Hello,

We sell small novelties and toys online, and we'd like a wind-up dancing robot for our range. You wind it, stand it on a desk, and the whole figure joins in: hips swinging, both arms waving, head rocking. No batteries, and no loose key to lose. It is a cheap, pocket-money product, and we expect to sell 300,000 a year.

It ships fully assembled in a small carton, so it must be no more than 130 mm tall, 110 mm wide and 45 mm deep, and weigh less than 30 g. It has to work after 1 m drops in that carton. A toy that arrives dead costs us more than it earns.

One winding should give at least eight seconds of dancing, at between one and three sways a second from start to finish. It shouldn't fall over on a surface that slopes by 10 degrees.

Most returns on toys like this come from rough hands. People keep winding after the spring is tight. They hold a hand or the head while it dances, or push on it; allow 3 N at the fingertips or the crown. They also grip the legs while winding; allow a 10 N squeeze across the knees. None of this may break it or leave it out of step.

It is for desks at home and in the office, for adults and children from eight up, and must meet EN 71-1 for that age.

Please send us a proposal.

**Design reasoning**

**What the dance and the rough hands ask**

The spring must lift the arms and head some sixteen times without racing at the start. The hand loads are far larger than the dancing loads. The head weighs about 3.5 g and its centre lies some 21 mm above the neck, so holding it at 29° takes 0.0035 × 9.81 × 21 × sin 29° = 0.35 N mm. A 3 N push on the crown gives 3 × 35 = 105 N mm. Each drive path therefore needs to be strong, to give way, or to have a stop.

**Dancing sideways on flat feet**

Legs could swing fore and aft or sideways. The soles are 38.5 mm long, but together they stand about 61 mm wide, so the body moves where the base is wide. All limb axes run fore and aft.

Both thighs swing the same way, 19.8° to each side. They splay by 11.5° at mid stroke. At the end of a sway one knee then hangs 24.4 mm below its hip and the other 21.1 mm, and this rolls the body about 6°. Parallel legs would only shift it. The knees are free pins, and the toy's weight keeps the soles flat.

**Where the motor goes**

A box under the feet would keep the weight low, but the drive to the arms would then have to pass knees and hips. The torso is 29 mm wide at the chest and takes a motor case of 12 × 15 × 25 mm. The price is a higher centre of mass, so the heels reach 13 mm behind the knees' middle.

**Two eccentrics for seven driven joints**

The output shaft crosses the torso and has two free ends. An eccentric for each limb would have to be stacked there, and the waist leaves only about 1 mm beyond the first. Instead, each end carries one eccentric of 1.5 mm throw in the window of a slider, and each slider tips a rocker:

- The hip rocker has a knuckle in a fork of each thigh. Its pin sits 7.2 mm out, so 1.5 mm of slide tips it 12°, and the short forks turn that into 19.8°.
- The shoulder rocker turns 12.3° each way. It swings the upper arms 16.4° and the head 28.6°.

The head leans away from the raised hand. If it stayed upright, the fingertips would run about 6 mm into its side.

**Elbows without a drive of their own**

A stiff arm would wave by only 33°. Each forearm has a tail at 107° to its line, with a groove that runs on a pin of a fixed yoke behind the arms. As the shoulder swings, the elbow bends through 78°. The groove is closed, and its far end is also the arm's stop.

These pieces pass one another in layers counted from the torso's seam: yoke to 1.4 mm in front, forearm tails from 1.55 to 4.55, elbow balls from 4.63.

**Spring, gears and pace**

The mainspring is stainless strip, 4 × 0.1 mm and about 366 mm long. Fully wound it gives 9 N mm, at 9 / (4 × 0.1² / 6) = 1,350 MPa, which calls for extra-hard 301. It takes 5.4 turns from slack. A 40:10 mesh makes four sways per turn, so 21 at most. The dance stops when the spring falls to about 3.5 N mm, which leaves an estimated 16 to 17.

Two more meshes of 24:8 drive an escape wheel at 36 turns to one of the spring. A rocking anchor on it is the brake, and its inertia sets the pace. Zinc should hold a full spring under 2.6 sways a second. The same anchor in acetal has about a fifth of the inertia and would run √4.7 = 2.2 times as fast, well over the limit.

**Winding too far, and forced limbs**

With a fixed outer end, a strong twist would load the strip and its anchorage without limit. Here the outer end is a hook bent only 70°, in one of four gaps in the pocket wall. Past the tight point it slides off, and it catches again in a later gap. I estimate that it slips at 11 to 19 N mm.

At mid stroke the elbow lies only 5.0 mm from the yoke's pin, so the forearm turns 21.3 / 5.04 = 4.2 times as fast as the upper arm. A push of 3 N at the fingertips then loads the shoulder with 3 × 31 × 4.2 = 390 N mm. Through rigid links that would put about 65 N on the rocker's knuckle and 80 N on the slider's 1.8 mm pin. So the slider drives the shoulder rocker through a safety spring, rigid to about 0.9 N, which then gives way and passes 3 N at most. Arms and head then reach their stops and spring back in step. There the push has at most 52 mm of lever about the shoulder, so the yoke takes 3 × 52 / 16.3 = 10 N across its end. With about 20 N along it as well, it sees some 30 MPa.

The hips get no such spring. A squeeze at the knees puts 10 × 24.7 / 4.1 = 60 N on each knuckle of the hip rocker. Both forces point the same way, so the pivot carries nearly all of them. The slider sees about 5 N, at the ends of a sway. The rocker sees 34 MPa, well within acetal.

**Materials and moulds for 300,000 a year**

At this volume nearly everything is injection moulded:

- Body and motor case are ABS. The shells of torso and head have 1.2 mm walls and 1.5° of draft on the skin. ABS also bonds with solvent cement, which closes the head round the neck.
- Running pieces alternate between acetal and PA6, so that no acetal runs on acetal.
- The thigh is alike on both faces, so one mould serves both legs. Upper arms, forearms and shoes are handed.
- The gates of drive gear, output gear and clutch sit in wells or on a step, 0.4 mm below the faces that run.

The anchor is die-cast. Shafts and knee pins are 1.5 mm steel wire, knurled where they are pressed in. Both springs are bent strip. The four thread-forming screws are bought: two 2 × 6 for the torso, and two 2 × 5 with washer heads for the elbows. There is no wiring.

**Putting it together**

The motor is built from one side: gears, partition, escape wheel, anchor and spring, then the second case half, pressed onto four ridged pins. Sliders and eccentrics follow on the outside. A jig pin through a hole in eccentric and case sets the phase.

The torso front lies face down in a nest. Rockers, arms, head and legs drop onto its posts, then the motor, the yoke and the torso back. Flared forks and slots guide pins that nobody can see. Two screws close the torso, and removing them opens it again, but the motor is meant to be replaced whole.

**Check against the brief**

- Size: met. 115 mm tall (limit 130), about 93 mm wide with one arm stretched (limit 110), 38.5 mm deep (limit 45).
- Mass under 30 g: met, at about 25 g by estimate.
- Eight seconds: to be tested. I expect about nine, which is a thin margin.
- One to three sways a second: to be tested. I expect 2.6 at most, and about 1.3 near the end.
- 10° slope: to be tested. The estimate is about 12° backward with all play taken up.
- Overwinding: to be tested. The slip depends on the hook's angle staying within 65 to 75°.
- 3 N on hand or head: to be tested. The yoke sees about 30 MPa by calculation, which ABS bears; the neck's stops need a trial.
- 10 N across the knees: not shown yet. The rocker bears its 34 MPa, and the ABS posts see about 30 MPa once their play is taken up. But a hip post whose tip is still free would see up to 60 × 2.2 / (π × 2.6³ / 32) = 76 MPa, more than ABS bears. How much of that comes before the torso back catches the tip must be worked out; closer holes would cut it, and steel posts would bear it.
- 1 m drops: to be tested in the final carton.
- EN 71-1: to be tested. The mainspring is shut in its case, inside the torso.
- No batteries, no loose key: met. A spring drives it, and the winding knob is pressed onto its shaft.
- Low price: not costed. The toy has 40 pieces, so assembly labour will matter.

Weak spots still open: a squeeze at the soles, with the knees against their stops, works on nearly twice the lever. Forcing both legs the same way loads the leg slider with nothing to give. Before release, the first needs a stouter hip rocker and posts, the second a yielding link like that of the arms. Play adds a few degrees of slack at the hips. The toy isn't built for the pull tests of toys for small children, and must not be sold for them.

design.py (build123d, millimetres) builds the pieces and their assembly, and ends with product, the parts list, where each made piece names the folder of its shop programs. Its other words: bodies: what moves as one, the first standing still; joins: how the copies of a body hold; joints: a tree, each at 0 in the pose drawn; stops: copies that meet at the end of a range; loops: pins that close a linkage; couples: gears, screws, belts and cables; followers: pushed along until they touch; springs: their two ends; order: each copy with the way it comes from, and how far; show: about six seconds of the product at work; along: threaded on before the wire is fixed; pushed: stays until it is moved on; bends: pressed aside as the other moves; yearly: how many are made in a year; spec: the ratings, loads, sizes and flows of such a product; drives: what moves each axis; tools: tool points with their payload. Part 1 of 2:

FILE: design.py
"""Wind-up dancing robot: a spring motor in the torso swings the hips, waves the arms and rocks the head.

Pieces of the body are built with X to the robot's left, Y up and Z to its front; pieces of the motor with
Z along the winding shaft, Y up and X to the rear. The shoes are built as they stand.
"""

import functools
import math
from bisect import bisect
from itertools import accumulate

from build123d import *


WALL = 1.2  # of the shells of torso and head
DRAFT = 0.6  # posts, ribs and holes
SKIN_DRAFT = 1.5
PLAY = 0.12  # across the pivots and forks of the limbs
SIDE_PLAY = 0.08  # on each face of a hip, a knee and a rocker
LEAD = 0.3  # lead-in of pegs and holes
FORK_LEAD = 0.6  # lead-in of forks and slots
CLEAR = 0.3  # round a limb or the knob where it leaves the shell
GAP = 0.15  # between pieces that pass each other
SLIP = 0.15  # across pegs, sockets and seats that only locate
CRUSH = 0.1  # of the six ridges on each pin of the motor's case
KNURL_PRESS = 0.02  # of a steel pin in a moulding; its knurl, which is not drawn, bites deeper
WIRE = 1.5  # knee pins and both shafts

# Skeleton. Places in the torso are (across, up) from the middle between the hips.
KNEE_HEIGHT = 23
KNEE_ACROSS = -12.8  # where the right shoe stands
THIGH_LENGTH = 24.7
THIGH_SPLAY = 11.5  # at mid stroke
HIP = (11.2, 0)
SHOULDER = (10.8, 28)
UPPER_ARM_LENGTH = 21.3
ARM_RISE = 12  # at mid stroke
YOKE_PIN = (26.7, 31.4)
TAIL_ANGLE = 107  # between a forearm and its tail
NECK = (0, 33)

# Layers, forward from the seam of the torso.
YOKE_BACK, YOKE_FRONT = -1.6, 1.4
FOREARM_BACK = YOKE_FRONT + GAP
TAIL_FRONT = FOREARM_BACK + 3
FOREARM_SEAM = TAIL_FRONT - 0.1
ELBOW_BACK = TAIL_FRONT + SIDE_PLAY
ELBOW_SEAT = FOREARM_BACK - SIDE_PLAY
NECK_FRONT = 3.9
ARM_FRONT = 6.2
THIGH_THICK = 4.2
LEG_PLANE = -SIDE_PLAY - THIGH_THICK / 2

# Torso: height, half width, depth in front of the seam, depth behind it.
TORSO = [
    (-11.6, 2.6, 5.2, 7.2), (-11.3, 5.4, 6.5, 8.6), (-10.3, 8.4, 7.6, 10), (-8.6, 10.8, 8.3, 11), (-6, 12.7, 8.8, 11.7),
    (-2.8, 13.6, 9.1, 12.1), (0.2, 13.2, 9.2, 12.3), (2.6, 12.3, 9, 12.3), (5.2, 11.1, 7.7, 12.3), (7.8, 10.8, 8.7, 12.3),
    (11, 10.7, 8.9, 12.3), (15, 10.9, 9, 12.3), (19, 12.6, 9.2, 12.3), (24, 14.4, 9.3, 12.3), (28, 13.8, 9, 11.9),
    (30.8, 11.2, 8.4, 10.1), (32.5, 7.3, 7.4, 8), (33.3, 2.6, 5.7, 6),
]
TORSO_FULLNESS = 7
BELT_LOW, BELT_HIGH, BELT_HALF, BELT_FRONT, BELT_BOW = 7, 10.6, 10.3, 9.9, 0.6
PELVIS_SLOT, PELVIS_SLOT_AT, PELVIS_SLOT_BACK = (9.2, 4.2), -6.8, 1.8
LEG_OPENING_INNER, LEG_OPENING, LEG_OPENING_FRONT = (4.4, -12), (5, 3.8), 3.8
COLLAR_R, COLLAR_FRONT, COLLAR_BACK = 4.2, 7.3, -11.5
SCREW_D, SCREW_LENGTH, SCREW_HEAD = 2, 6, 3.8  # thread-forming pan head screw 2 x 6
SCREW_POST, SCREW_PILOT, SCREW_FLOOR, SCREW_WELL = 4, 1.6, 1.4, 4.2
SHOULDER_POST, SHOULDER_PEG, HIP_POST, ROCKER_POST, NECK_STOP = 2.4, 1.6, 2.6, 2.2, 2.4
SOCKET_BOSS, HIP_BOSS, PEG_ENTRY, POST_ENTRY = 4, 4.4, 2, 1
RIB = 1
FRONT_RIBS, BACK_RIBS = (4.2, 13), (5, 23)  # the motor's cradle

# Head, from the neck's pivot.
HEAD_LOW, HEAD_HIGH, HEAD_JAW, HEAD_CROWN = 6.9, 35, 27, 21.2
HEAD_HALF_DEPTH, HEAD_SEAM, HEAD_CORNER, FACE_EDGE, NAPE_EDGE = 6.3, 0.5, 3.8, 3.1, 1.7
EAR_SPAN, EAR_HEIGHT, EAR_AT, EAR_HALF_DEPTH, EAR_CORNER, EAR_EDGE = 30, 7.8, 23.6, 3.6, 2, 1.4
HEAD_PEGS, HEAD_PEG, HEAD_BOSS = (12.5, 28), 1.8, 3.8
NECK_WIDTH, NECK_HUB_R = 4.8, 3.9

# Upper arm: along it, the two edges, rear face, front face. Forearm and thumb: their half thickness comes last.
UPPER_ARM = [(0.5, -2.3, 2.3, 3.2, 6.1), (3.6, -2.3, 2.5, 3.2, 6.2), (7.4, -1.9, 3.4, 3.8, 7.6), (11.5, -1.6, 3.9, 4.75, 8.1), (16, -1.9, 3.4, 4.75, 8), (20.3, -2.2, 2.3, 4.75, 7.6)]
UPPER_ARM_SEAM = 5.3
SHOULDER_EYE_R, ELBOW_BALL_R, ELBOW_HUB_R = 2.6, 3.9, 3.7
ELBOW_SCREW_LENGTH, ELBOW_SCREW_WASHER, WASHER_THICK, SCREW_PITCH = 5, 5, 0.5, 0.9  # thread-forming screw 2 x 5 with a washer head
FOREARM = [
    (2, -3.6, 1.6, 2), (7, -4.1, 1.8, 2.05), (12, -4.6, 3.1, 2.1), (15.8, -5.1, 4.5, 2.15), (17.6, -4.9, 4.6, 1.9), (21, -5.3, 5, 1.9),
    (25, -5.5, 5.3, 2.1), (28, -4.7, 4.7, 1.8), (30, -3.1, 3.1, 1.15), (30.9, -1.5, 1.5, 0.6), (31.1, -0.6, 0.6, 0.25),
]
THUMB_ROOT, THUMB_ANGLE = (18.4, 2), 66
THUMB = [(0, 3.1, 1.5), (2.5, 2.9, 1.6), (5, 2, 1.4), (6.8, 1.3, 1), (7.6, 0.8, 0.6), (7.9, 0.3, 0.25)]
PALM_AT, PALM_R, PALM_FLOOR = (22, 0), 7, 1.3
TAIL_WIDTH, TAIL_EDGE, TAIL_GROOVE, YOKE_PIN_D, YOKE_TIP_R = 4.4, 0.9, 2.15, 2.2, 2
YOKE_EDGE = [(0, 28.9), (1.7, 28.9), (3.4, 30.3), (10.8, 30.3), (15, 30), (26.1, 33.2), (27.2, 29.5), (16, 26.5), (10.8, 25.7), (6.2, 25.7)]

# Legs.
THIGH = [(1.5, -2.2, 2.3, 1.95), (7, -2.9, 1.6, 2.05), (13, -3.4, 1.2, 2.05), (19, -3.1, 1.4, 2.05), (24.4, -2, 2, 1.9)]  # along it, the two edges, half thickness
HIP_EYE_R, HIP_DIMPLE, HIP_DIMPLE_DEEP, HIP_DIMPLE_UP = 3.6, 2, 1, 0.7
KNEE_R, KNEE_LENGTH, KNEE_EDGE, TONGUE_THICK = 2.8, 10.2, 1.9, 3.6
FORK_FLOOR, KNEE_SHOULDER, KNEE_STOP = 2, (1.1, 2.4), 22  # a flat shoulder of the tongue meets the fork's floor so far beside the pin
# Shoe, from below the knee: to the rear, inner edge, outer edge, height. The heel keeps the toy up on a slope of 12 degrees
SHOE = [
    (-24.7, 1.8, 6.2, 1), (-24.1, -0.6, 8.4, 3.3), (-22.6, -2.9, 10.7, 5.4), (-20, -4.5, 12.7, 7.2), (-16.5, -5, 13.9, 8.7), (-12, -4.6, 13.7, 9.9),
    (-6, -4.1, 12.1, 11.2), (-1, -3.9, 10.2, 12.3), (2.8, -2.3, 8.7, 12.4), (5.6, -0.6, 7.4, 10.4), (9.4, 1.3, 6.2, 5.8), (12, 2.6, 5.3, 1),
]
SOLE = [
    (4, -25.5), (8.9, -24.4), (12.6, -21.2), (14.4, -16.5), (14.3, -11), (12.8, -5), (10.5, 1), (8, 6.4), (6.1, 11.4), (4, 13), (1.8, 11.4), (-0.6, 6.4),
    (-2.7, 2.9), (-4.6, 0.2), (-5.1, -3), (-5, -8), (-5.2, -12), (-5.7, -15.5), (-5.5, -19), (-4, -22.4), (-0.6, -24.7),
]
SHOE_RIDGE, SHOE_WALL, SOLE_THICK = 4, 1.4, 1.5
SHIN = [(9, 3.8, 4, 5.4), (11, 3.8, 4, 5), (12.6, 3.7, 3.9, 4), (15, 3, 3.7, 3.6), (18, 1.8, 3.3, 3.4), (20, 0.8, 3, 3.6), (22.2, 0, 2.5, 3.9)]  # height, middle, half width, half depth
SHIN_CORE = [(7, 3.7, 2.7, 2.5), (12, 3.6, 2.4, 2.3), (15, 3.1, 1.7, 1.8), (18.6, 2.3, 0.7, 1)]
LACES, LACE_FIRST, LACE_PITCH, LACE_R, LACE_BOW, LACE_ARC, LACE_PROUD = 4, -7, 1.9, 0.7, 4.2, 110, 0.4
PIN_HEAD, PIN_HEAD_HIGH, PIN_LEAD, KNEE_PIN_LENGTH = 2.8, 0.5, 0.2, 8.5

# Rockers between the sliders and the limbs
HIP_ROCKER, HIP_ROCKER_R, HIP_ROCKER_HUB_R = (0, -2.4), 7.35, 3.7
HIP_KNUCKLE, HIP_KNUCKLE_NECK, HIP_SPOKE_ROOT, HIP_JAW, HIP_PIN_LENGTH = 2.4, 1, 5.6, 1.9, 2.2
SHOULDER_ROCKER, SHOULDER_ROCKER_R, NECK_FINGER_R = (0, 18.3), 8.55, 10.75
LINK_PIN, LINK_END_R, KNUCKLE, KNUCKLE_NECK, SPOKE_ROOT, JAW, NECK_JAW = 2, 1.2, 2.6, 1.3, 4, 1.5, 2.2
OVERRUN = 1  # degrees of the shoulder rocker past its stroke, at which arms and head meet their stops

# Safety spring between the arm slider and the shoulder rocker: rigid up to 0.9 N, 3 N when forced right across
SAVER_THICK, SAVER_WIDTH, SAVER_R, SAVER_BEND_R, SAVER_REACH = 0.35, 1.2, 4.1, 1.6, 7.6
SAVER_PRELOAD = 12  # degrees by which its ring is made tighter than it sits
SAVER_LUG_REACH, SAVER_PINCH, DRIVE_PIN = 5.7, 0.04, 1.8

# Spring motor, greased at its teeth, journals and eccentrics
MOTOR_AT = (0, 19.3, -3.4)
CASE_HALF, CASE_TOP, CASE_BOTTOM, CASE_CORNER, CASE_EDGE, CASE_SIDE, CASE_WALL, CASE_PLATE = 7.5, 7.5, -17.6, 1.5, 0.6, 6, 1.05, 1.1
CASE_POST, CASE_PIN, CASE_PIN_LENGTH = 3.2, 1.5, 3.5
PARTITION_LOW = -0.35
PARTITION_HIGH = PARTITION_LOW + CASE_PLATE
FLOOR = CASE_SIDE - CASE_PLATE
END_PLAY, BORE_PLAY, JOURNAL, SPINDLE = 0.1, 0.08, 1.2, 1.7
GATE_WELL, GATE_ROOM = 1.2, 0.4  # a gate lies so far below any face that runs
MODULE, DRIVE_TEETH, OUTPUT_TEETH, WHEEL_TEETH, PINION_TEETH, SHIFT = 0.3, 40, 10, 24, 8, 0.4
WHEEL_TIP, PINION_TIP, TIP_ROOM = 0.8, 1.25, 0.3  # in modules: long teeth, whose contact ratio stays over 1.1 with all play taken up
WHEEL_THINNED, PINION_THINNED = 0.05, 0.02  # together the backlash
LEVEL_1, LEVEL_2, LEVEL_3 = (-2.5, -0.45), (-3.65, -2.7), (-4.75, -3.85)  # of the three meshes
DRIVE_HUB, THRUST_COLLAR = 4.4, 2.6
TRAIN_ANGLES = (-100, -40, -147, 36)  # from each shaft to the next
STAR_TEETH, STAR_TIP_R, STAR_ROOT_R, STAR_LEVEL = 6, 2.75, 1.7, (1.6, 3.4)
ANCHOR_REACH, PALLET_R, PALLET_SPAN, PALLET_D, ANCHOR_HUB_R, ANCHOR_LEVEL = 7.8, 2.8, 75, 1, 1.3, (1.1, 4.4)
BOB_REACH, BOB_ANGLES, BOB_D, CAST_DRAFT, CAST_FILLET = 9.6, (152, 136), 2.2, 1.7, 0.4
RATCHET_TEETH, RATCHET_LOW_R, RATCHET_HIGH_R, RATCHET_FLOOR, RATCHET_LEAD = 12, 4.45, 4.7, -1.6, 0.5
PAWLS, PAWL_THICK, PAWL_LENGTH, PAWL_LEAN, PAWL_NOSE, PAWL_PRELOAD, PAWL_SPOKE, PAWL_HUB_R = 3, 0.6, 6.2, 55, 0.5, 0.15, 1, 1.8
ARBOR_R, ARBOR_NOTCH_R, ARBOR_LEAD = 2.3, 1.25, 0.4
# The spring takes 5.4 turns from slack, and gives 9 N mm when tight; wound further, its outer hook jumps to the next gap of the pocket.
SPRING_THICK, SPRING_WIDTH, SPRING_HALF_TURNS, SPRING_BEND_R = 0.1, 4, 29, 0.45
SPRING_TAB, SPRING_TAB_BEND, SPRING_TAIL, SPRING_HOOK = 0.45, 110, 45, 0.35
SPRING_HOOK_BEND = 70  # less than square, so that the hook slides off the wall's end once the tight spring draws it inward
SPRING_EYE_FREE_R = 2.1  # its first turn is made smaller than the arbor, and grips it even when slack
SPRING_WOUND, SPRING_BRIDLE = 4.6, 1.2  # turns from its free state, as drawn; the last half turn is opened so much more, and presses the hook out
POCKET_R, POCKET_WALL, POCKET_GAPS, POCKET_GAP = 5.6, 0.7, 4, 32
THROW, ECCENTRIC_D, FLANGE_D, FLANGE_THICK = 1.5, 5.6, 7.4, 0.8
TIMING_HOLE, TIMING_R = 1, 2.9  # a jig's pin through eccentric and case sets the phase, and with it both sliders
SLIDER_THICK, SLIDER_FRAME, SLIDER_RAIL, SLIDER_SILL, STUD, STUD_X, STUD_YS = 1.5, 1.3, 1.9, 2.6, 1.8, 3.4, (0, -14.9)
FOOT, FOOT_THICK = (5.2, 7), 2.4  # of the leg slider
ARM_PHASE, LEG_PHASE = 90, 205  # of the two eccentrics, as the toy stands
KNOB_D, KNOB_LENGTH, KNOB_GRIP, KNOB_STEM, KNOB_END, KNOB_EDGE, KNOB_FLUTES, KNOB_BORE = 6, 10.3, 4.6, 3.8, 19.1, 0.8, 12, 8.8


# ---------------------------------------------------------------- geometry of the linkage


def sin(degrees):
    return math.sin(math.radians(degrees))


def cos(degrees):
    return math.cos(math.radians(degrees))


def polar(radius, angle, start=(0, 0)):
    return (start[0] + radius * cos(angle), start[1] + radius * sin(angle))


def heading(a, b):
    return math.degrees(math.atan2(b[1] - a[1], b[0] - a[0]))


def both_sides(point):
    return [point, (-point[0], point[1])]


def fork_turn(rocker, radius, axle, tilt):
    """How far a fork on axle is turned by the pin of a rocker that is tilted from mid stroke."""
    pin = polar(radius, heading(rocker, axle) + tilt, rocker)
    return heading(pin, axle) - heading(rocker, axle)


def arm_pose(tilt):
    """Angle of the left upper arm, its elbow, and the angle of the forearm. The right arm is its image at -tilt."""
    rise = ARM_RISE + fork_turn(SHOULDER_ROCKER, SHOULDER_ROCKER_R, SHOULDER, tilt)
    elbow = polar(UPPER_ARM_LENGTH, rise, SHOULDER)
    return rise, elbow, heading(YOKE_PIN, elbow) + 180 - TAIL_ANGLE


HIP_LINE = heading(HIP_ROCKER, HIP)
HIP_PIN_MID = math.sqrt(HIP_ROCKER_R**2 - (THROW / cos(HIP_LINE)) ** 2) * sin(HIP_LINE)  # above the rocker's pivot


def stance(phase):
    """With the legs' eccentric at phase and both soles flat: tilt of the rocker, splay of each thigh, roll of the torso."""
    tilt = math.degrees(math.asin((HIP_PIN_MID + THROW * sin(phase)) / HIP_ROCKER_R)) - HIP_LINE
    left, right = (THIGH_SPLAY + fork_turn(HIP_ROCKER, HIP_ROCKER_R, HIP, way * tilt) for way in (1, -1))
    return tilt, left, right, -heading(polar(THIGH_LENGTH, -90 - right, both_sides(HIP)[1]), polar(THIGH_LENGTH, left - 90, HIP))


def meshed(angle, teeth, other_teeth, toward):
    """The angle of a gear that lies toward that direction from a gear at angle, with tooth in gap."""
    return toward + 180 + 180 / other_teeth - (angle - toward) * teeth / other_teeth


OUTPUT_AT = polar(MODULE * (DRIVE_TEETH + OUTPUT_TEETH) / 2, TRAIN_ANGLES[0])
THIRD_AT = polar(MODULE * (WHEEL_TEETH + PINION_TEETH) / 2, TRAIN_ANGLES[1], OUTPUT_AT)
ESCAPE_AT = polar(MODULE * (WHEEL_TEETH + PINION_TEETH) / 2, TRAIN_ANGLES[2], THIRD_AT)
ANCHOR_AT = polar(ANCHOR_REACH, TRAIN_ANGLES[3], ESCAPE_AT)
OUTPUT_ANGLE = meshed(0, DRIVE_TEETH, OUTPUT_TEETH, TRAIN_ANGLES[0])
THIRD_ANGLE = meshed(OUTPUT_ANGLE, WHEEL_TEETH, PINION_TEETH, TRAIN_ANGLES[1])
ESCAPE_ANGLE = meshed(THIRD_ANGLE, WHEEL_TEETH, PINION_TEETH, TRAIN_ANGLES[2])
CASE_POSTS = [(way * (CASE_HALF - CASE_POST / 2), y) for way in (1, -1) for y in (CASE_TOP - CASE_POST / 2, CASE_BOTTOM + CASE_POST / 2)]
SLIDER_LOW = CASE_SIDE + GAP
SLIDER_HIGH = SLIDER_LOW + SLIDER_THICK
ECCENTRIC_LOW = CASE_SIDE + END_PLAY
OUTPUT_END = SLIDER_HIGH + END_PLAY + FLANGE_THICK
MOTOR_FRONT, MOTOR_BACK = MOTOR_AT[2] + CASE_HALF, MOTOR_AT[2] - CASE_HALF
ROCKER_BACK = MOTOR_FRONT + GAP
COLLAR_SEAT = NECK_FRONT + GAP
SAVER_BACK = ARM_FRONT + 0.05
ROCKER_FRONT = SAVER_BACK + SAVER_WIDTH + 0.05
DRIVE_ARM = SLIDER_LOW + SLIDER_THICK / 2  # from the shoulder rocker's pivot across to the arm slider's pin
SHOULDER_TILT = -math.degrees(math.atan(THROW * sin(ARM_PHASE) / DRIVE_ARM))
STOP_TILT = math.degrees(math.atan(THROW / DRIVE_ARM)) + OVERRUN
NECK_FORK = LINK_PIN + PLAY + 2 * NECK_JAW
NECK_STOP_ANGLE = fork_turn(SHOULDER_ROCKER, NECK_FINGER_R, NECK, -STOP_TILT) - 90
HIP_SCREW_JOINT = 2 * LEG_PLANE - POST_ENTRY  # the hip rocker's post reaches into the back shell
SCREWS = ((NECK, 0), (HIP_ROCKER, HIP_SCREW_JOINT))


# ---------------------------------------------------------------- sculpted bodies and plain features


def section(x, y0, y1, z0, z1, n, mid, slope, tilt, side):
    """The outline across X at x: y0 to y1 wide at height mid, z0 to z1 high; n is 2 for an ellipse, 7 for nearly square.

    For draft, both halves lean in from mid by slope, and back along X by tilt.
    """
    y, half, edges, count = (y0 + y1) / 2, (y1 - y0) / 2, [], 16
    for high in (z1 - mid, z0 - mid):
        lean, back = min(slope * abs(high), 0.6 * half), tilt * abs(high)
        turns = [k * math.pi / 400 for k in range(401)]
        rise = [abs(math.sin(t)) ** (2 / n) if 0 < k < 400 else 0 for k, t in enumerate(turns)]
        fine = [Vector(x - back * r, y + (half - lean * r) * math.copysign(abs(math.cos(t)) ** (2 / n), math.cos(t)), mid + high * r) for t, r in zip(turns, rise)]
        run = [0, *accumulate((b - a).length for a, b in zip(fine, fine[1:]))]
        spots = [(bisect(run, s := run[-1] * k / count) - 1, s) for k in range(1, count)]
        points = [fine[0], *(fine[i] + (fine[i + 1] - fine[i]) * ((s - run[i]) / (run[i + 1] - run[i])) for i, s in spots), fine[-1]]
        ways = [Vector(-way * back, -lean, way * high).normalized() * (run[-1] / count) for way in (1, -1)]
        edges.append(Edge.make_spline(points, ways, parameters=list(range(count + 1)), scale=False))
    return Wire([edges[side < 0], Edge.make_line((x, y0, mid), (x, y1, mid))] if side else edges)


def even(rows, count):
    """So many rows at even steps, on curves that pass through the given ones and never overshoot them."""
    steps = [math.hypot(b[0] - a[0], max(abs(v - u) for u, v in zip(a[1:5], b[1:5]))) for a, b in zip(rows, rows[1:])]
    rates = [[(v - u) / h for u, v in zip(a, b)] for a, b, h in zip(rows, rows[1:], steps)]
    slopes = [rates[0], *([2 * p * q / (p + q) if p * q > 0 else 0 for p, q in zip(a, b)] for a, b in zip(rates, rates[1:])), rates[-1]]
    out = []
    for i in range(count):
        s, k = i * sum(steps) / (count - 1), 0
        while k < len(steps) - 1 and s > steps[k]:
            s, k = s - steps[k], k + 1
        t, h = s / steps[k], steps[k]
        out.append([(1 + 2 * t) * (1 - t) ** 2 * a + t * (1 - t) ** 2 * h * p + t * t * (3 - 2 * t) * b + t * t * (t - 1) * h * q for a, b, p, q in zip(rows[k], rows[k + 1], slopes[k], slopes[k + 1])])
    return out


def inside(rows, wall):
    """The rows of the room that lies one wall inside a body."""
    fine, first, last, out = even(rows, 400), rows[0][0] + wall, rows[-1][0] - wall, []
    for k in range(41):
        x = first + (last - first) * (1 - cos(180 * k / 40)) / 2
        near = [(r, math.sqrt(wall**2 - (r[0] - x) ** 2)) for r in fine if abs(r[0] - x) < wall]
        out.append((x, *(way * min(way * r[i] - inset for r, inset in near) for i, way in ((1, -1), (2, 1), (3, -1), (4, 1))), *near[0][0][5:]))
    return out


def body(rows, count, side=0, at=Plane.XY):
    """A smooth solid along X through rows (x, y0, y1, z0, z1, n, mid). side: 1 or -1 gives only what lies above or below mid."""
    slope, first, last = math.tan(math.radians(SKIN_DRAFT)), rows[0][0], rows[-1][0]
    return Solid.make_loft([at * section(*row, slope, abs(side) * slope * (2 * row[0] - first - last) / (last - first), side) for row in even(rows, count)])


def post(d, root, tip, at=(0, 0), draft=DRAFT):
    """A post, or the steel for a hole, along Z: d across at its tip and drafted from its root."""
    length, plane = abs(tip - root), Plane((*at, root), z_dir=(0, 0, tip - root))
    return Solid.make_cone(d / 2 + length * math.tan(math.radians(draft)), d / 2, length, plane) if draft else Solid.make_cylinder(d / 2, length, plane)


def rod(d, low, high, at=(0, 0)):
    return post(d, low, high, at, 0)


def peg(d, root, tip, at=(0, 0), draft=0, lead=LEAD):
    """A post with a lead-in at its tip."""
    plain = post(d, root, tip, at, draft)
    return plain.chamfer(lead, None, [plain.edges().filter_by(GeomType.CIRCLE).sort_by(Axis.Z)[-1 if tip > root else 0]])


def pivot(d, root, tip, middle, at):
    """A drafted post that is d across at the middle of what turns on it."""
    return peg(d - 2 * abs(tip - middle) * math.tan(math.radians(DRAFT)), root, tip, at, DRAFT)


def bore(d, mouth, end, at=(0, 0), draft=0, lead=LEAD):
    """The steel for a hole with a lead-in at its mouth."""
    wide = d + 2 * (abs(end - mouth) - lead) * math.tan(math.radians(draft))
    return post(d, mouth, end, at, draft) + post(wide, mouth, mouth + math.copysign(lead, end - mouth), at, 45)


def level(z):
    return Plane.XY.offset(z)


def bar(a, b, width):
    """A round-ended bar or slot from a to b, as a sketch of its own."""
    middle = ((a[0] + b[0]) / 2, (a[1] + b[1]) / 2)
    with BuildSketch(mode=Mode.PRIVATE) as sketch:
        with Locations(middle):
            SlotCenterToCenter(math.dist(a, b), width, rotation=heading(a, b))
    return sketch.sketch


def spoke(end, width, root=SPOKE_ROOT):
    """An arm from the origin to end, which tapers to that width."""
    way = heading((0, 0), end)
    with BuildSketch(mode=Mode.PRIVATE) as sketch:
        Polygon(polar(root / 2, way - 90), polar(width / 2, way - 90, end), polar(width / 2, way + 90, end), polar(root / 2, way + 90), align=None)
    return sketch.sketch


def jaws(angle, length, width, corner):
    """The outline of a fork that points along angle."""
    with BuildSketch(mode=Mode.PRIVATE) as outline:
        RectangleRounded(length, width, corner, rotation=angle, align=(Align.MIN, Align.CENTER))
    return outline.sketch


def slot(angle, near, far, width, mouth, end, lead=FORK_LEAD):
    """The steel for a slot from near to far along angle, with a lead-in at its mouth."""
    ends = polar(near, angle), polar(far, angle)
    with BuildPart(mode=Mode.PRIVATE) as steel:
        with BuildSketch(level(mouth)):
            add(bar(*ends, width + 2 * lead))
        with BuildSketch(level(mouth + math.copysign(lead, end - mouth))):
            add(bar(*ends, width))
        loft(ruled=True)
        with BuildSketch(level(mouth)):
            add(bar(*ends, width))
        extrude(amount=end - mouth)
    return steel.part


def strip(at, way, path, thick):
    """A bent strip seen on its edge, from at along way. path: (straight length, then bend angle, radius); a positive angle turns left."""
    sides = (thick / 2, -thick / 2)
    with BuildSketch(mode=Mode.PRIVATE) as outline:
        with BuildLine():
            Line(*(polar(side, way + 90, at) for side in sides))
            for length, angle, radius in path:
                if length:
                    for side in sides:
                        PolarLine(polar(side, way + 90, at), length, way)
                    at = polar(length, way, at)
                if angle:
                    inward = math.copysign(90, angle)
                    centre = polar(radius, way + inward, at)
                    for side in sides:
                        CenterArc(centre, radius + side, way - inward, angle)
                    way += angle
                    at = polar(radius, way - inward, centre)
            Line(*(polar(side, way + 90, at) for side in sides))
        make_face()
    return outline.sketch


def mirrored(part):
    with BuildPart() as other:
        add(part.mirror(Plane.YZ))
    return other.part


# ---------------------------------------------------------------- torso

UPRIGHT = Plane((0, 0, 0), x_dir=(0, 1, 0), z_dir=(0, 0, 1))
TORSO_ROWS = [(h, -half, half, -back, front, TORSO_FULLNESS, 0) for h, half, front, back in TORSO]


@functools.cache
def torso_skin(side):
    return body(TORSO_ROWS, 44, side, UPRIGHT)


@functools.cache
def torso_room(side):
    """It reaches a little past the seam."""
    return body([(*row[:5], TORSO_FULLNESS + 0.6, -0.3 * side) for row in inside(TORSO_ROWS, WALL)], 40, side, UPRIGHT)


def motor_room(side):
    """What the cradle's ribs leave free for the motor, open toward the seam."""
    floor = MOTOR_FRONT if side > 0 else MOTOR_BACK
    with BuildPart(mode=Mode.PRIVATE) as room:
        with BuildSketch(level(floor)):
            with Locations((0, MOTOR_AT[1] + (CASE_TOP + CASE_BOTTOM) / 2)):
                Rectangle(2 * CASE_SIDE + BORE_PLAY, CASE_TOP - CASE_BOTTOM + BORE_PLAY)
        extrude(amount=-side * 8, taper=-DRAFT)
    return room.part


def ribs(places, size, top, root):
    """Ribs of that size, which stand on a shell's inside and reach to top."""
    with BuildPart(mode=Mode.PRIVATE) as part:
        with BuildSketch(level(top)):
            with Locations(*places):
                Rectangle(*size)
        extrude(amount=root - top, taper=-DRAFT)
    return part.part


def yoke_outline():
    notch = MOTOR_AT[1] + CASE_TOP + SLIP
    with BuildSketch(mode=Mode.PRIVATE) as outline:
        Polygon(*reversed([*YOKE_EDGE, (YOKE_EDGE[-1][0], notch), (0, notch)]), align=None)
        with Locations(YOKE_PIN):
            Circle(YOKE_TIP_R)
        mirror(about=Plane.YZ)
    return outline.sketch


def knob_saddle():
    """A tongue of the front shell that closes the notch round the knob's stem, so that a push on the knob doesn't bend the shaft"""
    rows, half = even(TORSO_ROWS, 200), (KNOB_STEM + CLEAR - 2 * SLIP) / 2
    (low, inner), (high, outer) = ((h, min(rows, key=lambda row: abs(row[0] - h))[2] - 0.1) for h in (MOTOR_AT[1] - half, MOTOR_AT[1] + half))
    with BuildPart(mode=Mode.PRIVATE) as saddle:
        with BuildSketch(level(MOTOR_AT[2] + KNOB_STEM / 2 + CLEAR)):
            Polygon((inner - 1, low), (inner, low), (outer, high), (outer - 1, high), align=None)
        extrude(amount=2)
    return saddle.part


def front_openings():
    """The notches for arms, neck and legs, and the slot in the pelvis."""
    low, high = (arm_pose(way * STOP_TILT)[0] for way in (1, -1))
    clear = SHOULDER_EYE_R + CLEAR + GAP
    with BuildPart(mode=Mode.PRIVATE) as openings:
        with BuildSketch(level(ARM_FRONT + GAP)):
            with Locations(SHOULDER):
                Circle(clear)
            upper, lower = polar(clear, high + 90, SHOULDER), polar(clear, low - 90, SHOULDER)
            Polygon(lower, polar(6, low, lower), polar(6, high, upper), upper, align=None)
            mirror(about=Plane.YZ)
        extrude(amount=-ARM_FRONT - 1, taper=-DRAFT)
        add(post(2 * COLLAR_R + 0.1, -1, COLLAR_SEAT, NECK))
        with BuildSketch(level(COLLAR_SEAT)):
            with Locations(NECK):
                add(jaws(NECK_STOP_ANGLE, NECK_FORK, NECK_FORK, 0.5))
            mirror(about=Plane.YZ)
        extrude(amount=-COLLAR_SEAT - 1, taper=-DRAFT)
        with BuildSketch(level(10)):
            with Locations((0, PELVIS_SLOT_AT)):
                RectangleRounded(*PELVIS_SLOT, 0.4)
        extrude(amount=PELVIS_SLOT_BACK - 10, taper=-DRAFT)
        with BuildSketch(level(LEG_OPENING_FRONT)):
            with Locations(LEG_OPENING_INNER):
                Rectangle(*LEG_OPENING, align=Align.MIN)
            mirror(about=Plane.YZ)
        extrude(amount=-LEG_OPENING_FRONT - 1, taper=-DRAFT)
    return openings.part


def back_openings():
    """The notches for both thighs, the yoke and the knob"""
    clear, floor = HIP_EYE_R + CLEAR, 2 * LEG_PLANE
    with BuildPart(mode=Mode.PRIVATE) as openings:
        with BuildSketch(level(floor)):
            with Locations(HIP):
                Circle(clear)
            Polygon((HIP[0] - 3.4, 0), (HIP[0] - 4.3, -7), (LEG_OPENING_INNER[0], -8), LEG_OPENING_INNER, (HIP[0] + 4, LEG_OPENING_INNER[1]), (HIP[0] + 3.4, 0), align=None)
            mirror(about=Plane.YZ)
        extrude(amount=1 - floor, taper=-DRAFT)
        with BuildSketch(level(YOKE_BACK)):
            with Locations((SHOULDER[0], SHOULDER[1] + 0.1)):
                Rectangle(9, 5.2)
            mirror(about=Plane.YZ)
        extrude(amount=1 - YOKE_BACK, taper=-DRAFT)
        with BuildSketch(Plane.YZ.offset(KNOB_END - KNOB_LENGTH - 1)):
            with Locations((MOTOR_AT[1], MOTOR_AT[2])):
                Circle(KNOB_STEM / 2 + CLEAR)
                Trapezoid(KNOB_STEM + 2 * CLEAR + 0.2, 1 - MOTOR_AT[2], 88.7, rotation=180, align=(Align.CENTER, Align.MAX))
        extrude(amount=KNOB_LENGTH - KNOB_GRIP + 2)
    return openings.part


def make_torso_front():
    neck_stop = polar((NECK_FORK + NECK_STOP) / 2 - CLEAR, NECK_STOP_ANGLE + 90, polar(NECK_HUB_R, NECK_STOP_ANGLE, NECK))  # where a jaw of the neck ends its overrun
    with BuildPart() as room:
        add(torso_room(1))
        cradle = ribs([(0, FRONT_RIBS[0])], (30, RIB), MOTOR_FRONT - 1.6, 10).cut(motor_room(1))
        add([cradle, ribs([(0, FRONT_RIBS[1])], (9, RIB), MOTOR_FRONT, 10)], mode=Mode.SUBTRACT)
        add([post(HIP_BOSS - 0.4, 10, -1, at) for at in both_sides(HIP)], mode=Mode.SUBTRACT)
        add([post(SOCKET_BOSS, 10, ARM_FRONT + SIDE_PLAY, at) for at in both_sides(SHOULDER)], mode=Mode.SUBTRACT)
        add(post(2 * SAVER_R + 1, 10, ROCKER_FRONT + SIDE_PLAY, SHOULDER_ROCKER), mode=Mode.SUBTRACT)  # it keeps the safety spring on the rocker
        add([post(NECK_STOP, 10, -1, at) for at in both_sides(neck_stop)], mode=Mode.SUBTRACT)
        add(post(SCREW_POST + 1, 10, 0, HIP_ROCKER), mode=Mode.SUBTRACT)
        add(post(SCREW_POST + 0.2, 10, COLLAR_SEAT, NECK), mode=Mode.SUBTRACT)
    with BuildPart() as belt:
        with BuildSketch(Plane.XZ.offset(-BELT_LOW)) as plan:
            with BuildLine():
                ThreePointArc((-BELT_HALF, BELT_FRONT - BELT_BOW), (0, BELT_FRONT), (BELT_HALF, BELT_FRONT - BELT_BOW))
                Polyline((BELT_HALF, BELT_FRONT - BELT_BOW), (BELT_HALF + 0.1, 3), (-BELT_HALF - 0.1, 3), (-BELT_HALF, BELT_FRONT - BELT_BOW))
            make_face()
            fillet(plan.vertices().group_by(Axis.Y)[-1], 1.6)
        extrude(amount=BELT_LOW - BELT_HIGH)
        fillet([edge for edge in belt.edges().filter_by(Plane.XZ) if edge.center().Z > 4], 0.5)
    with BuildPart() as collar:
        add(post(2 * COLLAR_R, COLLAR_SEAT, COLLAR_FRONT, NECK))
        fillet(collar.edges().sort_by(Axis.Z)[-1], 1)
    with BuildPart() as part:
        add([torso_skin(1), belt.part, collar.part])
        add([room.part, front_openings()], mode=Mode.SUBTRACT)
        add(knob_saddle())
        for at in both_sides(SHOULDER):
            add(post(SHOULDER_POST - 0.05, ARM_FRONT + 0.6, YOKE_FRONT, at))
            add(peg(SHOULDER_PEG, YOKE_FRONT, YOKE_BACK - PEG_ENTRY, at, DRAFT))
        for at in both_sides(HIP):
            add(pivot(HIP_POST, 0, 2 * LEG_PLANE - PEG_ENTRY, LEG_PLANE, at))
        add(pivot(ROCKER_POST, ROCKER_FRONT + 0.6, MOTOR_FRONT, ARM_FRONT, SHOULDER_ROCKER))
        pelvis = max(row[2] for row in TORSO if row[0] < HIP_ROCKER[1])
        for (at, tip), root, middle, face in zip(SCREWS, (COLLAR_SEAT, 0), (NECK_FRONT / 2, LEG_PLANE), (COLLAR_FRONT, pelvis)):
            add(pivot(SCREW_POST, root, tip, middle, at))
            add(bore(SCREW_PILOT - 0.12, tip, face - WALL - 0.2, at, DRAFT / 2 if tip else DRAFT), mode=Mode.SUBTRACT)
    return part.part


def make_torso_back():
    with BuildPart() as cradle:
        add(ribs([(0, h) for h in BACK_RIBS], (30, RIB), MOTOR_BACK + 1.6, -14))
        add(ribs([(0, MOTOR_AT[1] + CASE_BOTTOM), (0, MOTOR_AT[1] + CASE_TOP + 1)], (RIB, 4), MOTOR_BACK + 4, -14))
        add(motor_room(-1), mode=Mode.SUBTRACT)
        add(ribs(both_sides((OUTPUT_END + 0.3 + 2, MOTOR_AT[1] + OUTPUT_AT[1])), (4, RIB), -0.2, -14))  # they keep the eccentrics on their shaft
    with BuildPart() as room:
        add(torso_room(-1))
        add(cradle.part, mode=Mode.SUBTRACT)
        add([post(SOCKET_BOSS, -14, 1, at) for at in both_sides(SHOULDER)], mode=Mode.SUBTRACT)
        add([post(HIP_BOSS, -14, 1, at) for at in both_sides(HIP)], mode=Mode.SUBTRACT)
        add([post(SCREW_WELL + 2, -14, top, at) for at, top in ((NECK, 1), (HIP_ROCKER, 2 * LEG_PLANE))], mode=Mode.SUBTRACT)
    with BuildPart() as bosses:
        add(post(2 * COLLAR_R - 1, 0, COLLAR_BACK, NECK, 2.5))
        for at in both_sides(HIP):
            add(post(HIP_BOSS + 0.3, -1, 2 * LEG_PLANE - PEG_ENTRY - 2, at))
        fillet([edge for edge in bosses.edges().filter_by(GeomType.CIRCLE) if edge.center().Z < -2], 0.8)
    with BuildPart() as part:
        add([torso_skin(-1), bosses.part])
        add([room.part, back_openings()], mode=Mode.SUBTRACT)
        for at in both_sides(SHOULDER):
            add(bore(SHOULDER_PEG + SLIP / 2, YOKE_BACK, -6, at, DRAFT), mode=Mode.SUBTRACT)
        for at in both_sides(HIP):
            add(bore(HIP_POST + PLAY / 2, 2 * LEG_PLANE, 2 * LEG_PLANE - PEG_ENTRY - 0.6, at), mode=Mode.SUBTRACT)
        add(bore(SCREW_POST + PLAY / 2, 2 * LEG_PLANE, HIP_SCREW_JOINT, HIP_ROCKER), mode=Mode.SUBTRACT)
        for at, tip in SCREWS:
            add([post(SCREW_WELL, -14, tip - SCREW_FLOOR, at), rod(SCREW_D + 0.3, tip - 2, tip + 1, at)], mode=Mode.SUBTRACT)
    return part.part


def make_yoke():
    """The bar behind both upper arms. Its pins hold the forearms' tails, and its notch takes the top of the motor."""
    with BuildPart() as part:
        with BuildSketch(level(YOKE_BACK)):
            add(yoke_outline())
        extrude(amount=YOKE_FRONT - YOKE_BACK)
        add([bore(SHOULDER_PEG + 0.05 + PLAY, YOKE_FRONT, YOKE_BACK, at, lead=0.15) for at in both_sides(SHOULDER)], mode=Mode.SUBTRACT)
        add([peg(YOKE_PIN_D, YOKE_FRONT, FOREARM_BACK + TAIL_GROOVE - GAP, at) for at in both_sides(YOKE_PIN)])
    return part.part


# ---------------------------------------------------------------- head


def head_box(edge, inset):
    """Half of the head from its seam forward, smaller by inset."""
    slant = 90 - math.degrees(math.atan((HEAD_JAW - HEAD_CROWN) / 2 / (HEAD_HIGH - HEAD_LOW)))
    with BuildPart(mode=Mode.PRIVATE) as box:
        with BuildSketch() as outline:
            with Locations((0, (HEAD_LOW + HEAD_HIGH) / 2)):
                Trapezoid(HEAD_JAW, HEAD_HIGH - HEAD_LOW, slant)
            fillet(outline.vertices(), HEAD_CORNER)
            if inset:
                offset(amount=-inset)
        extrude(amount=HEAD_HALF_DEPTH - inset, taper=SKIN_DRAFT)
        fillet(box.edges().group_by(Axis.Z)[-1], edge - inset)
    return box.part


def neck_notch(depth):
    with BuildPart(mode=Mode.PRIVATE) as notch:
        with Locations((0, HEAD_LOW + WALL / 2)):
            Box(NECK_WIDTH + SLIP, 3 * WALL, 2 * depth)
    return notch.part


def head_shell(edge, notch):
    with BuildPart(mode=Mode.PRIVATE) as shell:
        with BuildSketch():
            with Locations((0, EAR_AT)):
                RectangleRounded(EAR_SPAN, EAR_HEIGHT, EAR_CORNER)
        extrude(amount=EAR_HALF_DEPTH, taper=SKIN_DRAFT)
        fillet(shell.edges().group_by(Axis.Z)[-1], EAR_EDGE)
        add(head_box(edge, 0))
        add([head_box(edge, WALL), neck_notch(notch)], mode=Mode.SUBTRACT)
    return shell.part


NECK_SEAT = (NECK_FRONT - HEAD_SEAM, HEAD_SEAM - GAP)  # how deep the neck lies in the front half and in the back half


def make_head_front():
    with BuildPart() as part:
        add(head_shell(FACE_EDGE, NECK_SEAT[0]))
        for height, seat, tip in zip(HEAD_PEGS, (NECK_SEAT[0], 0), (NECK_SEAT[1] + PEG_ENTRY, PEG_ENTRY + 1)):
            add(post(HEAD_BOSS - 0.8, HEAD_HALF_DEPTH - WALL, seat, (0, height)))
            add(peg(HEAD_PEG, seat, -tip, (0, height)))
    return part.part


def make_head_back():
    with BuildPart() as part:
        add(head_shell(NAPE_EDGE, NECK_SEAT[1]))
        for height, seat in zip(HEAD_PEGS, (NECK_SEAT[1], 0)):
            add(post(HEAD_BOSS, HEAD_HALF_DEPTH - WALL, seat, (0, height)))
            add(bore(HEAD_PEG + SLIP, seat, HEAD_HALF_DEPTH - WALL, (0, height)), mode=Mode.SUBTRACT)
    return part.part


def make_neck():
    reach = math.dist(SHOULDER_ROCKER, NECK) - NECK_FINGER_R
    with BuildPart() as part:
        with BuildSketch(level(GAP)):
            Circle(NECK_HUB_R)
            add(bar((0, 0), (0, HEAD_PEGS[0]), NECK_WIDTH))
        extrude(amount=NECK_FRONT - GAP)
        with BuildSketch(level(FOREARM_BACK)):
            add(jaws(-90, reach + 1.6, NECK_FORK, 1.3))
        extrude(amount=NECK_FRONT - FOREARM_BACK)
        add(slot(-90, 0, 2 * reach, LINK_PIN + PLAY, NECK_FRONT, FOREARM_BACK), mode=Mode.SUBTRACT)
        add([bore(SCREW_POST + PLAY, NECK_FRONT, 0), bore(HEAD_PEG + SLIP, NECK_FRONT, 0, (0, HEAD_PEGS[0]))], mode=Mode.SUBTRACT)
    return part.part


# ---------------------------------------------------------------- arms


@functools.cache
def make_left_upper_arm():
    reach = math.dist(SHOULDER_ROCKER, SHOULDER) - SHOULDER_ROCKER_R
    inward, elbow = heading(SHOULDER, SHOULDER_ROCKER) - ARM_RISE, (UPPER_ARM_LENGTH, 0)
    with BuildPart() as ball:
        with BuildSketch(Plane.XZ):
            with BuildLine():
                Polyline((0, UPPER_ARM_SEAM + ELBOW_BALL_R - 0.3), (0, ELBOW_BACK), (ELBOW_BALL_R - 0.1, ELBOW_BACK), (ELBOW_BALL_R, UPPER_ARM_SEAM))
                TangentArc((0, UPPER_ARM_SEAM + ELBOW_BALL_R - 0.3), (ELBOW_BALL_R, UPPER_ARM_SEAM), tangent=(1, 0))
            make_face()
        revolve()
    with BuildPart() as part:
        add(body([(*row, 2.4, UPPER_ARM_SEAM) for row in UPPER_ARM], 16))
        add(ball.part.moved(Location(elbow)))
        with BuildSketch(level(ROCKER_BACK)):
            add(jaws(inward, reach + 1.1, KNUCKLE + PLAY + 2 * JAW, JAW / 2))
        extrude(amount=ARM_FRONT - ROCKER_BACK)
        add(slot(inward, reach - 0.1, 2 * reach, KNUCKLE + PLAY, ARM_FRONT, ROCKER_BACK), mode=Mode.SUBTRACT)
        add(rod(2 * SHOULDER_EYE_R, FOREARM_BACK, ARM_FRONT))
        add(bore(SHOULDER_POST + PLAY, ARM_FRONT, 0), mode=Mode.SUBTRACT)
        add(peg(SCREW_POST, ELBOW_BACK, ELBOW_SEAT, elbow, lead=PIN_LEAD))  # the forearm turns on it; the screw seats on its end
        add(bore(SCREW_PILOT, ELBOW_SEAT, ELBOW_SEAT + ELBOW_SCREW_LENGTH + 0.7, elbow), mode=Mode.SUBTRACT)
    return part.part


def make_right_upper_arm():
    return mirrored(make_left_upper_arm())


@functools.cache
def make_left_forearm():
    """The yoke's pin runs in a closed groove of the tail, whose far end stops the arm both ways."""
    near = UPPER_ARM_LENGTH - math.dist(SHOULDER, YOKE_PIN) - 0.2
    far = max(math.dist(arm_pose(way * STOP_TILT)[1], YOKE_PIN) for way in (1, -1))
    thumb = Plane((*THUMB_ROOT, FOREARM_SEAM), x_dir=(*polar(1, THUMB_ANGLE), 0), z_dir=(0, 0, 1))
    with BuildPart() as tail:
        with BuildSketch(level(FOREARM_BACK)):
            add(bar((0, 0), polar(far, TAIL_ANGLE), TAIL_WIDTH))
        extrude(amount=TAIL_FRONT - FOREARM_BACK)
        fillet(tail.edges().group_by(Axis.Z)[-1], TAIL_EDGE)
    with BuildPart() as part:
        add(body([(x, low, high, -half, half, 2.4, 0) for x, low, high, half in FOREARM], 32, at=level(FOREARM_SEAM)))
        add(body([(x, -wide, wide, -half, half, 2.2, 0) for x, wide, half in THUMB], 14, at=thumb))
        with Locations(Location((*PALM_AT, FOREARM_SEAM + PALM_FLOOR + PALM_R), (90, 0, 0))):
            Sphere(PALM_R, mode=Mode.SUBTRACT)
        add(post(2 * (ELBOW_BALL_R + GAP), 9, TAIL_FRONT), mode=Mode.SUBTRACT)
        add([rod(2 * ELBOW_HUB_R, FOREARM_BACK, TAIL_FRONT), tail.part])
        add(slot(TAIL_ANGLE, near, far, YOKE_PIN_D + PLAY, FOREARM_BACK, FOREARM_BACK + TAIL_GROOVE, LEAD), mode=Mode.SUBTRACT)
        add(bore(SCREW_POST + PLAY, TAIL_FRONT, FOREARM_BACK), mode=Mode.SUBTRACT)
    return part.part


def make_right_forearm():
    return mirrored(make_left_forearm())


# ---------------------------------------------------------------- legs


def hip_dimple(beyond=1):
    with BuildPart(mode=Mode.PRIVATE) as dimple:
        with BuildSketch(Plane.XZ.offset(HIP_DIMPLE_DEEP - HIP_EYE_R)):
            with Locations((-HIP_DIMPLE_UP, 0)):
                Circle(HIP_DIMPLE / 2)
        extrude(amount=-HIP_DIMPLE_DEEP - beyond)
    return dimple.part


def make_thigh():
    """Alike on both faces, so that one mould serves both legs."""
    reach, inward = math.dist(HIP_ROCKER, HIP) - HIP_ROCKER_R, heading(HIP, HIP_ROCKER) - THIGH_SPLAY + 90
    knee = (THIGH_LENGTH, 0)
    shoulder = [polar(beside, KNEE_STOP + 90, polar(FORK_FLOOR, KNEE_STOP)) for beside in KNEE_SHOULDER]
    with BuildPart() as eye:
        Cylinder(HIP_EYE_R, THIGH_THICK)
        fillet(eye.edges().filter_by(GeomType.CIRCLE), 0.7)
    with BuildPart() as tongue:
        with BuildSketch():
            Polygon((-KNEE_R, 0), (FORK_FLOOR - GAP, 0), *shoulder, (-0.8, KNEE_R - 0.1), (-KNEE_R, 1.2), align=None)
            mirror(about=Plane.XZ)
        extrude(amount=TONGUE_THICK / 2, both=True)
        chamfer([edge for edge in tongue.edges().filter_by(Plane.XY) if edge.center().X > 0.5], LEAD)
    with BuildPart() as part:
        add(body([(x, low, high, -half, half, 2.2, 0) for x, low, high, half in THIGH], 14))
        add(eye.part)
        extrude(jaws(inward, reach + 0.75, HIP_KNUCKLE + PLAY + 2 * HIP_JAW, 0.5), amount=THIGH_THICK / 2 - 0.1, both=True)
        add([rod(2 * (KNEE_R + CLEAR), way * TONGUE_THICK / 2, way * THIGH_THICK, knee) for way in (1, -1)], mode=Mode.SUBTRACT)
        add(tongue.part.moved(Location(knee, -THIGH_SPLAY)))
        for way in (1, -1):
            add(slot(inward, reach - 0.1, 2 * reach, HIP_KNUCKLE + PLAY, way * THIGH_THICK / 2, 0), mode=Mode.SUBTRACT)
            add([bore(HIP_POST + PLAY, way * THIGH_THICK / 2, 0), bore(WIRE + PLAY, way * TONGUE_THICK / 2, 0, knee)], mode=Mode.SUBTRACT)
        add(hip_dimple(), mode=Mode.SUBTRACT)
    return part.part


ALONG_SHOE = Plane((0, 0, -0.5), x_dir=(0, 1, 0), z_dir=(1, 0, 0))
UP_SHIN = Plane((0, 0, 0), x_dir=(0, 0, 1), z_dir=(1, 0, 0))
KNEE_AXIS = Location((0, 0, KNEE_HEIGHT), (-90, 0, 0))
SHOE_ROWS = [(y, -high - 0.5, high + 0.5, inner, outer, 2.3, SHOE_RIDGE) for y, inner, outer, high in SHOE]


def shin_rows(rows):
    return [(z, -deep, deep, x - wide, x + wide, 2, x) for z, x, wide, deep in rows]


@functools.cache
def shoe_room():
    """The hollow under the shoe and up into the shin"""
    with BuildPart(mode=Mode.PRIVATE) as room:
        add([body(inside(SHOE_ROWS, SHOE_WALL), 30, at=ALONG_SHOE), body(shin_rows(SHIN_CORE), 12, at=UP_SHIN)])
    return room.part


def knee_bore():
    """For the knee pin, from behind, with a recess for its head"""
    rear = KNEE_LENGTH / 2
    with BuildPart(mode=Mode.PRIVATE) as hole:
        add([bore(WIRE - KNURL_PRESS, rear - PIN_HEAD_HIGH, rear - PIN_HEAD_HIGH - KNEE_PIN_LENGTH - 0.2), rod(PIN_HEAD + 0.1, rear + 1, rear - PIN_HEAD_HIGH)])
    return hole.part.moved(KNEE_AXIS)

@functools.cache
def make_left_shoe():
    ridge = even(SHOE_ROWS, 200)
    with BuildPart() as sole:
        with BuildSketch():
            with BuildLine():
                Spline(*SOLE, periodic=True)
            make_face()
        extrude(amount=SOLE_THICK)
        fillet(sole.edges().group_by(Axis.Z)[-1], 0.4)
    with BuildPart() as barrel:
        with Locations((0, 0, KNEE_HEIGHT)):
            Cylinder(KNEE_R, KNEE_LENGTH, rotation=(90, 0, 0))
        fillet(barrel.edges().filter_by(GeomType.CIRCLE), KNEE_EDGE)
    with BuildPart() as lace:
        with BuildSketch(Plane.YZ.rotated((0, -LACE_ARC / 2, 0))):
            with Locations((0, LACE_BOW)):
                Circle(LACE_R)
        revolve(axis=Axis.Y, revolution_arc=LACE_ARC)
    with BuildPart() as part:
        add(body(SHOE_ROWS, 36, at=ALONG_SHOE))
        split(bisect_by=level(SOLE_THICK / 2))
        add([sole.part, body(shin_rows(SHIN), 16, at=UP_SHIN), barrel.part])
        for k in range(LACES):
            y = LACE_FIRST - k * LACE_PITCH
            top = min(ridge, key=lambda row: abs(row[0] - y))[2] - 0.5
            add(lace.part.moved(Location((SHOE_RIDGE, y, top + LACE_PROUD - LACE_R - LACE_BOW))))
        with Locations((0, 0, KNEE_HEIGHT - FORK_FLOOR)):
            Box(4 * KNEE_R, TONGUE_THICK + 2 * SIDE_PLAY, 4 * KNEE_R, align=(Align.CENTER, Align.CENTER, Align.MIN), mode=Mode.SUBTRACT)
        add([shoe_room(), knee_bore()], mode=Mode.SUBTRACT)
    return part.part


def make_right_shoe():
    return mirrored(make_left_shoe())


def make_knee_pin():
    """Its origin is under the head, and its shank points to +Z"""
    with BuildPart() as part:
        add([peg(WIRE, 0, KNEE_PIN_LENGTH, lead=PIN_LEAD), peg(PIN_HEAD, 0, -PIN_HEAD_HIGH, lead=PIN_LEAD)])
    return part.part


# ---------------------------------------------------------------- rockers and sliders


def make_hip_rocker():
    """It lies between the thighs, with a knuckle in the fork of each. The left knuckle reaches on into the leg slider."""
    knuckles = both_sides(polar(HIP_ROCKER_R, HIP_LINE))
    with BuildPart() as part:
        with BuildSketch(level(LEG_PLANE)):
            Circle(HIP_ROCKER_HUB_R)
            for knuckle in knuckles:
                add(spoke(knuckle, HIP_KNUCKLE_NECK, HIP_SPOKE_ROOT))
                with Locations(knuckle):
                    Circle(HIP_KNUCKLE / 2)
        extrude(amount=THIGH_THICK / 2, both=True)
        add([bore(SCREW_POST + PLAY, LEG_PLANE + way * THIGH_THICK / 2, LEG_PLANE) for way in (1, -1)], mode=Mode.SUBTRACT)
        add(peg(HIP_KNUCKLE, LEG_PLANE, HIP_PIN_TIP, knuckles[0], lead=FORK_LEAD))
    return part.part


def make_shoulder_rocker():
    """Two knuckles for the upper arms, a finger with a pin for the neck, and a hub with a lug for the safety spring."""
    finger = (0, NECK_FINGER_R)
    with BuildPart() as hub:
        with BuildSketch(level(ROCKER_BACK)):
            Circle(SAVER_R - SAVER_THICK / 2 - PLAY)
            Rectangle(SAVER_LUG_REACH, DRIVE_PIN + PLAY, align=(Align.MAX, Align.CENTER))
        extrude(amount=ROCKER_FRONT - ROCKER_BACK)
        chamfer(hub.edges().group_by(Axis.Z)[-1], LEAD)
    with BuildPart() as part:
        with BuildSketch(level(ROCKER_BACK)):
            Circle(SAVER_R + SAVER_THICK)
            for knuckle in both_sides(polar(SHOULDER_ROCKER_R, heading(SHOULDER_ROCKER, SHOULDER))):
                add(spoke(knuckle, KNUCKLE_NECK))
                with Locations(knuckle):
                    Circle(KNUCKLE / 2)
            add(spoke(finger, 2 * LINK_END_R - 0.1))
            with Locations(finger):
                Circle(LINK_END_R)
        extrude(amount=ARM_FRONT - ROCKER_BACK)
        add([hub.part, peg(LINK_PIN, ROCKER_BACK, FOREARM_BACK + 0.1, finger)])
        add(bore(ROCKER_POST + PLAY, ROCKER_FRONT, 0), mode=Mode.SUBTRACT)
    return part.part


HIP_PIN_TIP = LEG_PLANE - THIGH_THICK / 2 - HIP_PIN_LENGTH
SAVER_HALF = (DRIVE_PIN + PLAY + SAVER_THICK) / 2 - SAVER_PINCH
SAVER_TURN = math.degrees(math.acos((SAVER_HALF + SAVER_BEND_R) / (SAVER_R + SAVER_BEND_R)))
SAVER_LEG = SAVER_REACH - (SAVER_R + SAVER_BEND_R) * sin(SAVER_TURN)
SAVER_START = (-SAVER_REACH, -SAVER_HALF)
SAVER_PATH = [(SAVER_LEG, -SAVER_TURN, SAVER_BEND_R), *[(0, 90 + SAVER_TURN, SAVER_R)] * 2, (0, -SAVER_TURN, SAVER_BEND_R), (SAVER_LEG, 0, 0)]


def make_safety_spring():
    """Its two legs grip the rocker's lug and hold the arm slider's pin between them. A forced hand or head lifts one, and springs back."""
    with BuildPart() as part:
        with BuildSketch(level(SAVER_BACK)):
            add(strip(SAVER_START, 0, SAVER_PATH, SAVER_THICK))
        extrude(amount=SAVER_WIDTH)
    return part.part


WINDOW = (ECCENTRIC_D + 2 * THROW + 2 * GAP, ECCENTRIC_D + BORE_PLAY)
SLOT_WIDTH = STUD + BORE_PLAY
BAR_WIDTH = SLOT_WIDTH + 2 * SLIDER_FRAME
ARM_PIN_AT = (-CASE_HALF, SHOULDER_ROCKER[1] - MOTOR_AT[1], SLIDER_THICK / 2)  # its root, on the arm slider


def slider(lowest):
    """The frame round the eccentric, on a bar that reaches down to lowest and runs on two studs."""
    with BuildSketch(mode=Mode.PRIVATE) as outline:
        with Locations((OUTPUT_AT[0], OUTPUT_AT[1] + (SLIDER_RAIL - SLIDER_SILL) / 2)):
            RectangleRounded(WINDOW[0] + 2 * SLIDER_FRAME, WINDOW[1] + SLIDER_RAIL + SLIDER_SILL, 3)
        add(bar((STUD_X, lowest), (STUD_X, STUD_YS[0] + THROW + 0.1), BAR_WIDTH))
    return outline.sketch


def slider_openings(mouth, end):
    """The window, with its lead-in on the outer side, and the two slots, with theirs on the side of the case."""
    reach = (WINDOW[0] - WINDOW[1]) / 2
    window = slot(0, -reach, reach, WINDOW[1], end, mouth, LEAD).moved(Location(OUTPUT_AT))
    return [window, *(slot(90, -THROW - GAP, THROW + GAP, SLOT_WIDTH, mouth, end, PIN_LEAD).moved(Location((STUD_X, y))) for y in STUD_YS)]


def make_arm_slider():
    x, y, _ = ARM_PIN_AT
    with BuildPart() as part:
        with BuildSketch():
            add(slider(STUD_YS[1] - THROW - 0.1))
            Polygon((x, y + DRIVE_PIN * 0.7), (x, y - DRIVE_PIN * 0.7), (x + 0.6, OUTPUT_AT[1] + 1), (x + 4.5, OUTPUT_AT[1] + 1), (x + 4.5, y - 2), (x + 2.5, y + DRIVE_PIN * 0.7), align=None)
        extrude(amount=SLIDER_THICK)
        add(slider_openings(SLIDER_THICK, 0), mode=Mode.SUBTRACT)
        add(peg(DRIVE_PIN, 0, ROCKER_FRONT - MOTOR_FRONT, lead=FORK_LEAD).moved(Location(ARM_PIN_AT, (0, -90, 0))))
    return part.part


def make_leg_slider():
    """The hip rocker's pin lies in the flared jaws of its foot."""
    pin, front = HIP_ROCKER[1] + HIP_PIN_MID - MOTOR_AT[1], STUD_X - BAR_WIDTH / 2
    half, floor = (HIP_KNUCKLE + BORE_PLAY) / 2, MOTOR_AT[2] - HIP_PIN_TIP + CLEAR
    with BuildPart() as part:
        extrude(slider(pin), amount=SLIDER_THICK)
        with BuildSketch():
            with Locations((front, pin)):
                RectangleRounded(*FOOT, 0.5, align=(Align.MIN, Align.CENTER))
        extrude(amount=FOOT_THICK)
        with BuildSketch(Plane((0, pin, 0))):
            Polygon((floor, 0), (floor, half - LEAD), (floor - LEAD, half), (front + FORK_LEAD, half), (front - 1, half + FORK_LEAD + 1), (front - 1, 0), align=None)
            mirror(about=Plane.XZ)
        extrude(amount=FOOT_THICK, mode=Mode.SUBTRACT)
        add([*slider_openings(0, SLIDER_THICK), slot(90, -THROW - GAP, THROW + GAP, SLOT_WIDTH, 0, FOOT_THICK, PIN_LEAD).moved(Location((STUD_X, STUD_YS[1])))], mode=Mode.SUBTRACT)
    return part.part


def make_eccentric():
    with BuildPart() as part:
        add([peg(ECCENTRIC_D, OUTPUT_END, ECCENTRIC_LOW, (THROW, 0), lead=PIN_LEAD), rod(FLANGE_D, OUTPUT_END - FLANGE_THICK, OUTPUT_END, (THROW, 0))])
        add([bore(WIRE - KNURL_PRESS, ECCENTRIC_LOW, OUTPUT_END, lead=0.1), rod(TIMING_HOLE, ECCENTRIC_LOW, OUTPUT_END, (TIMING_R, 0))], mode=Mode.SUBTRACT)
    return part.part


# ---------------------------------------------------------------- spring motor


def case_outline(inset=0):
    with BuildSketch(mode=Mode.PRIVATE) as outline:
        with Locations((0, (CASE_TOP + CASE_BOTTOM) / 2)):
            RectangleRounded(2 * (CASE_HALF - inset), CASE_TOP - CASE_BOTTOM - 2 * inset, CASE_CORNER - inset)
    return outline.sketch
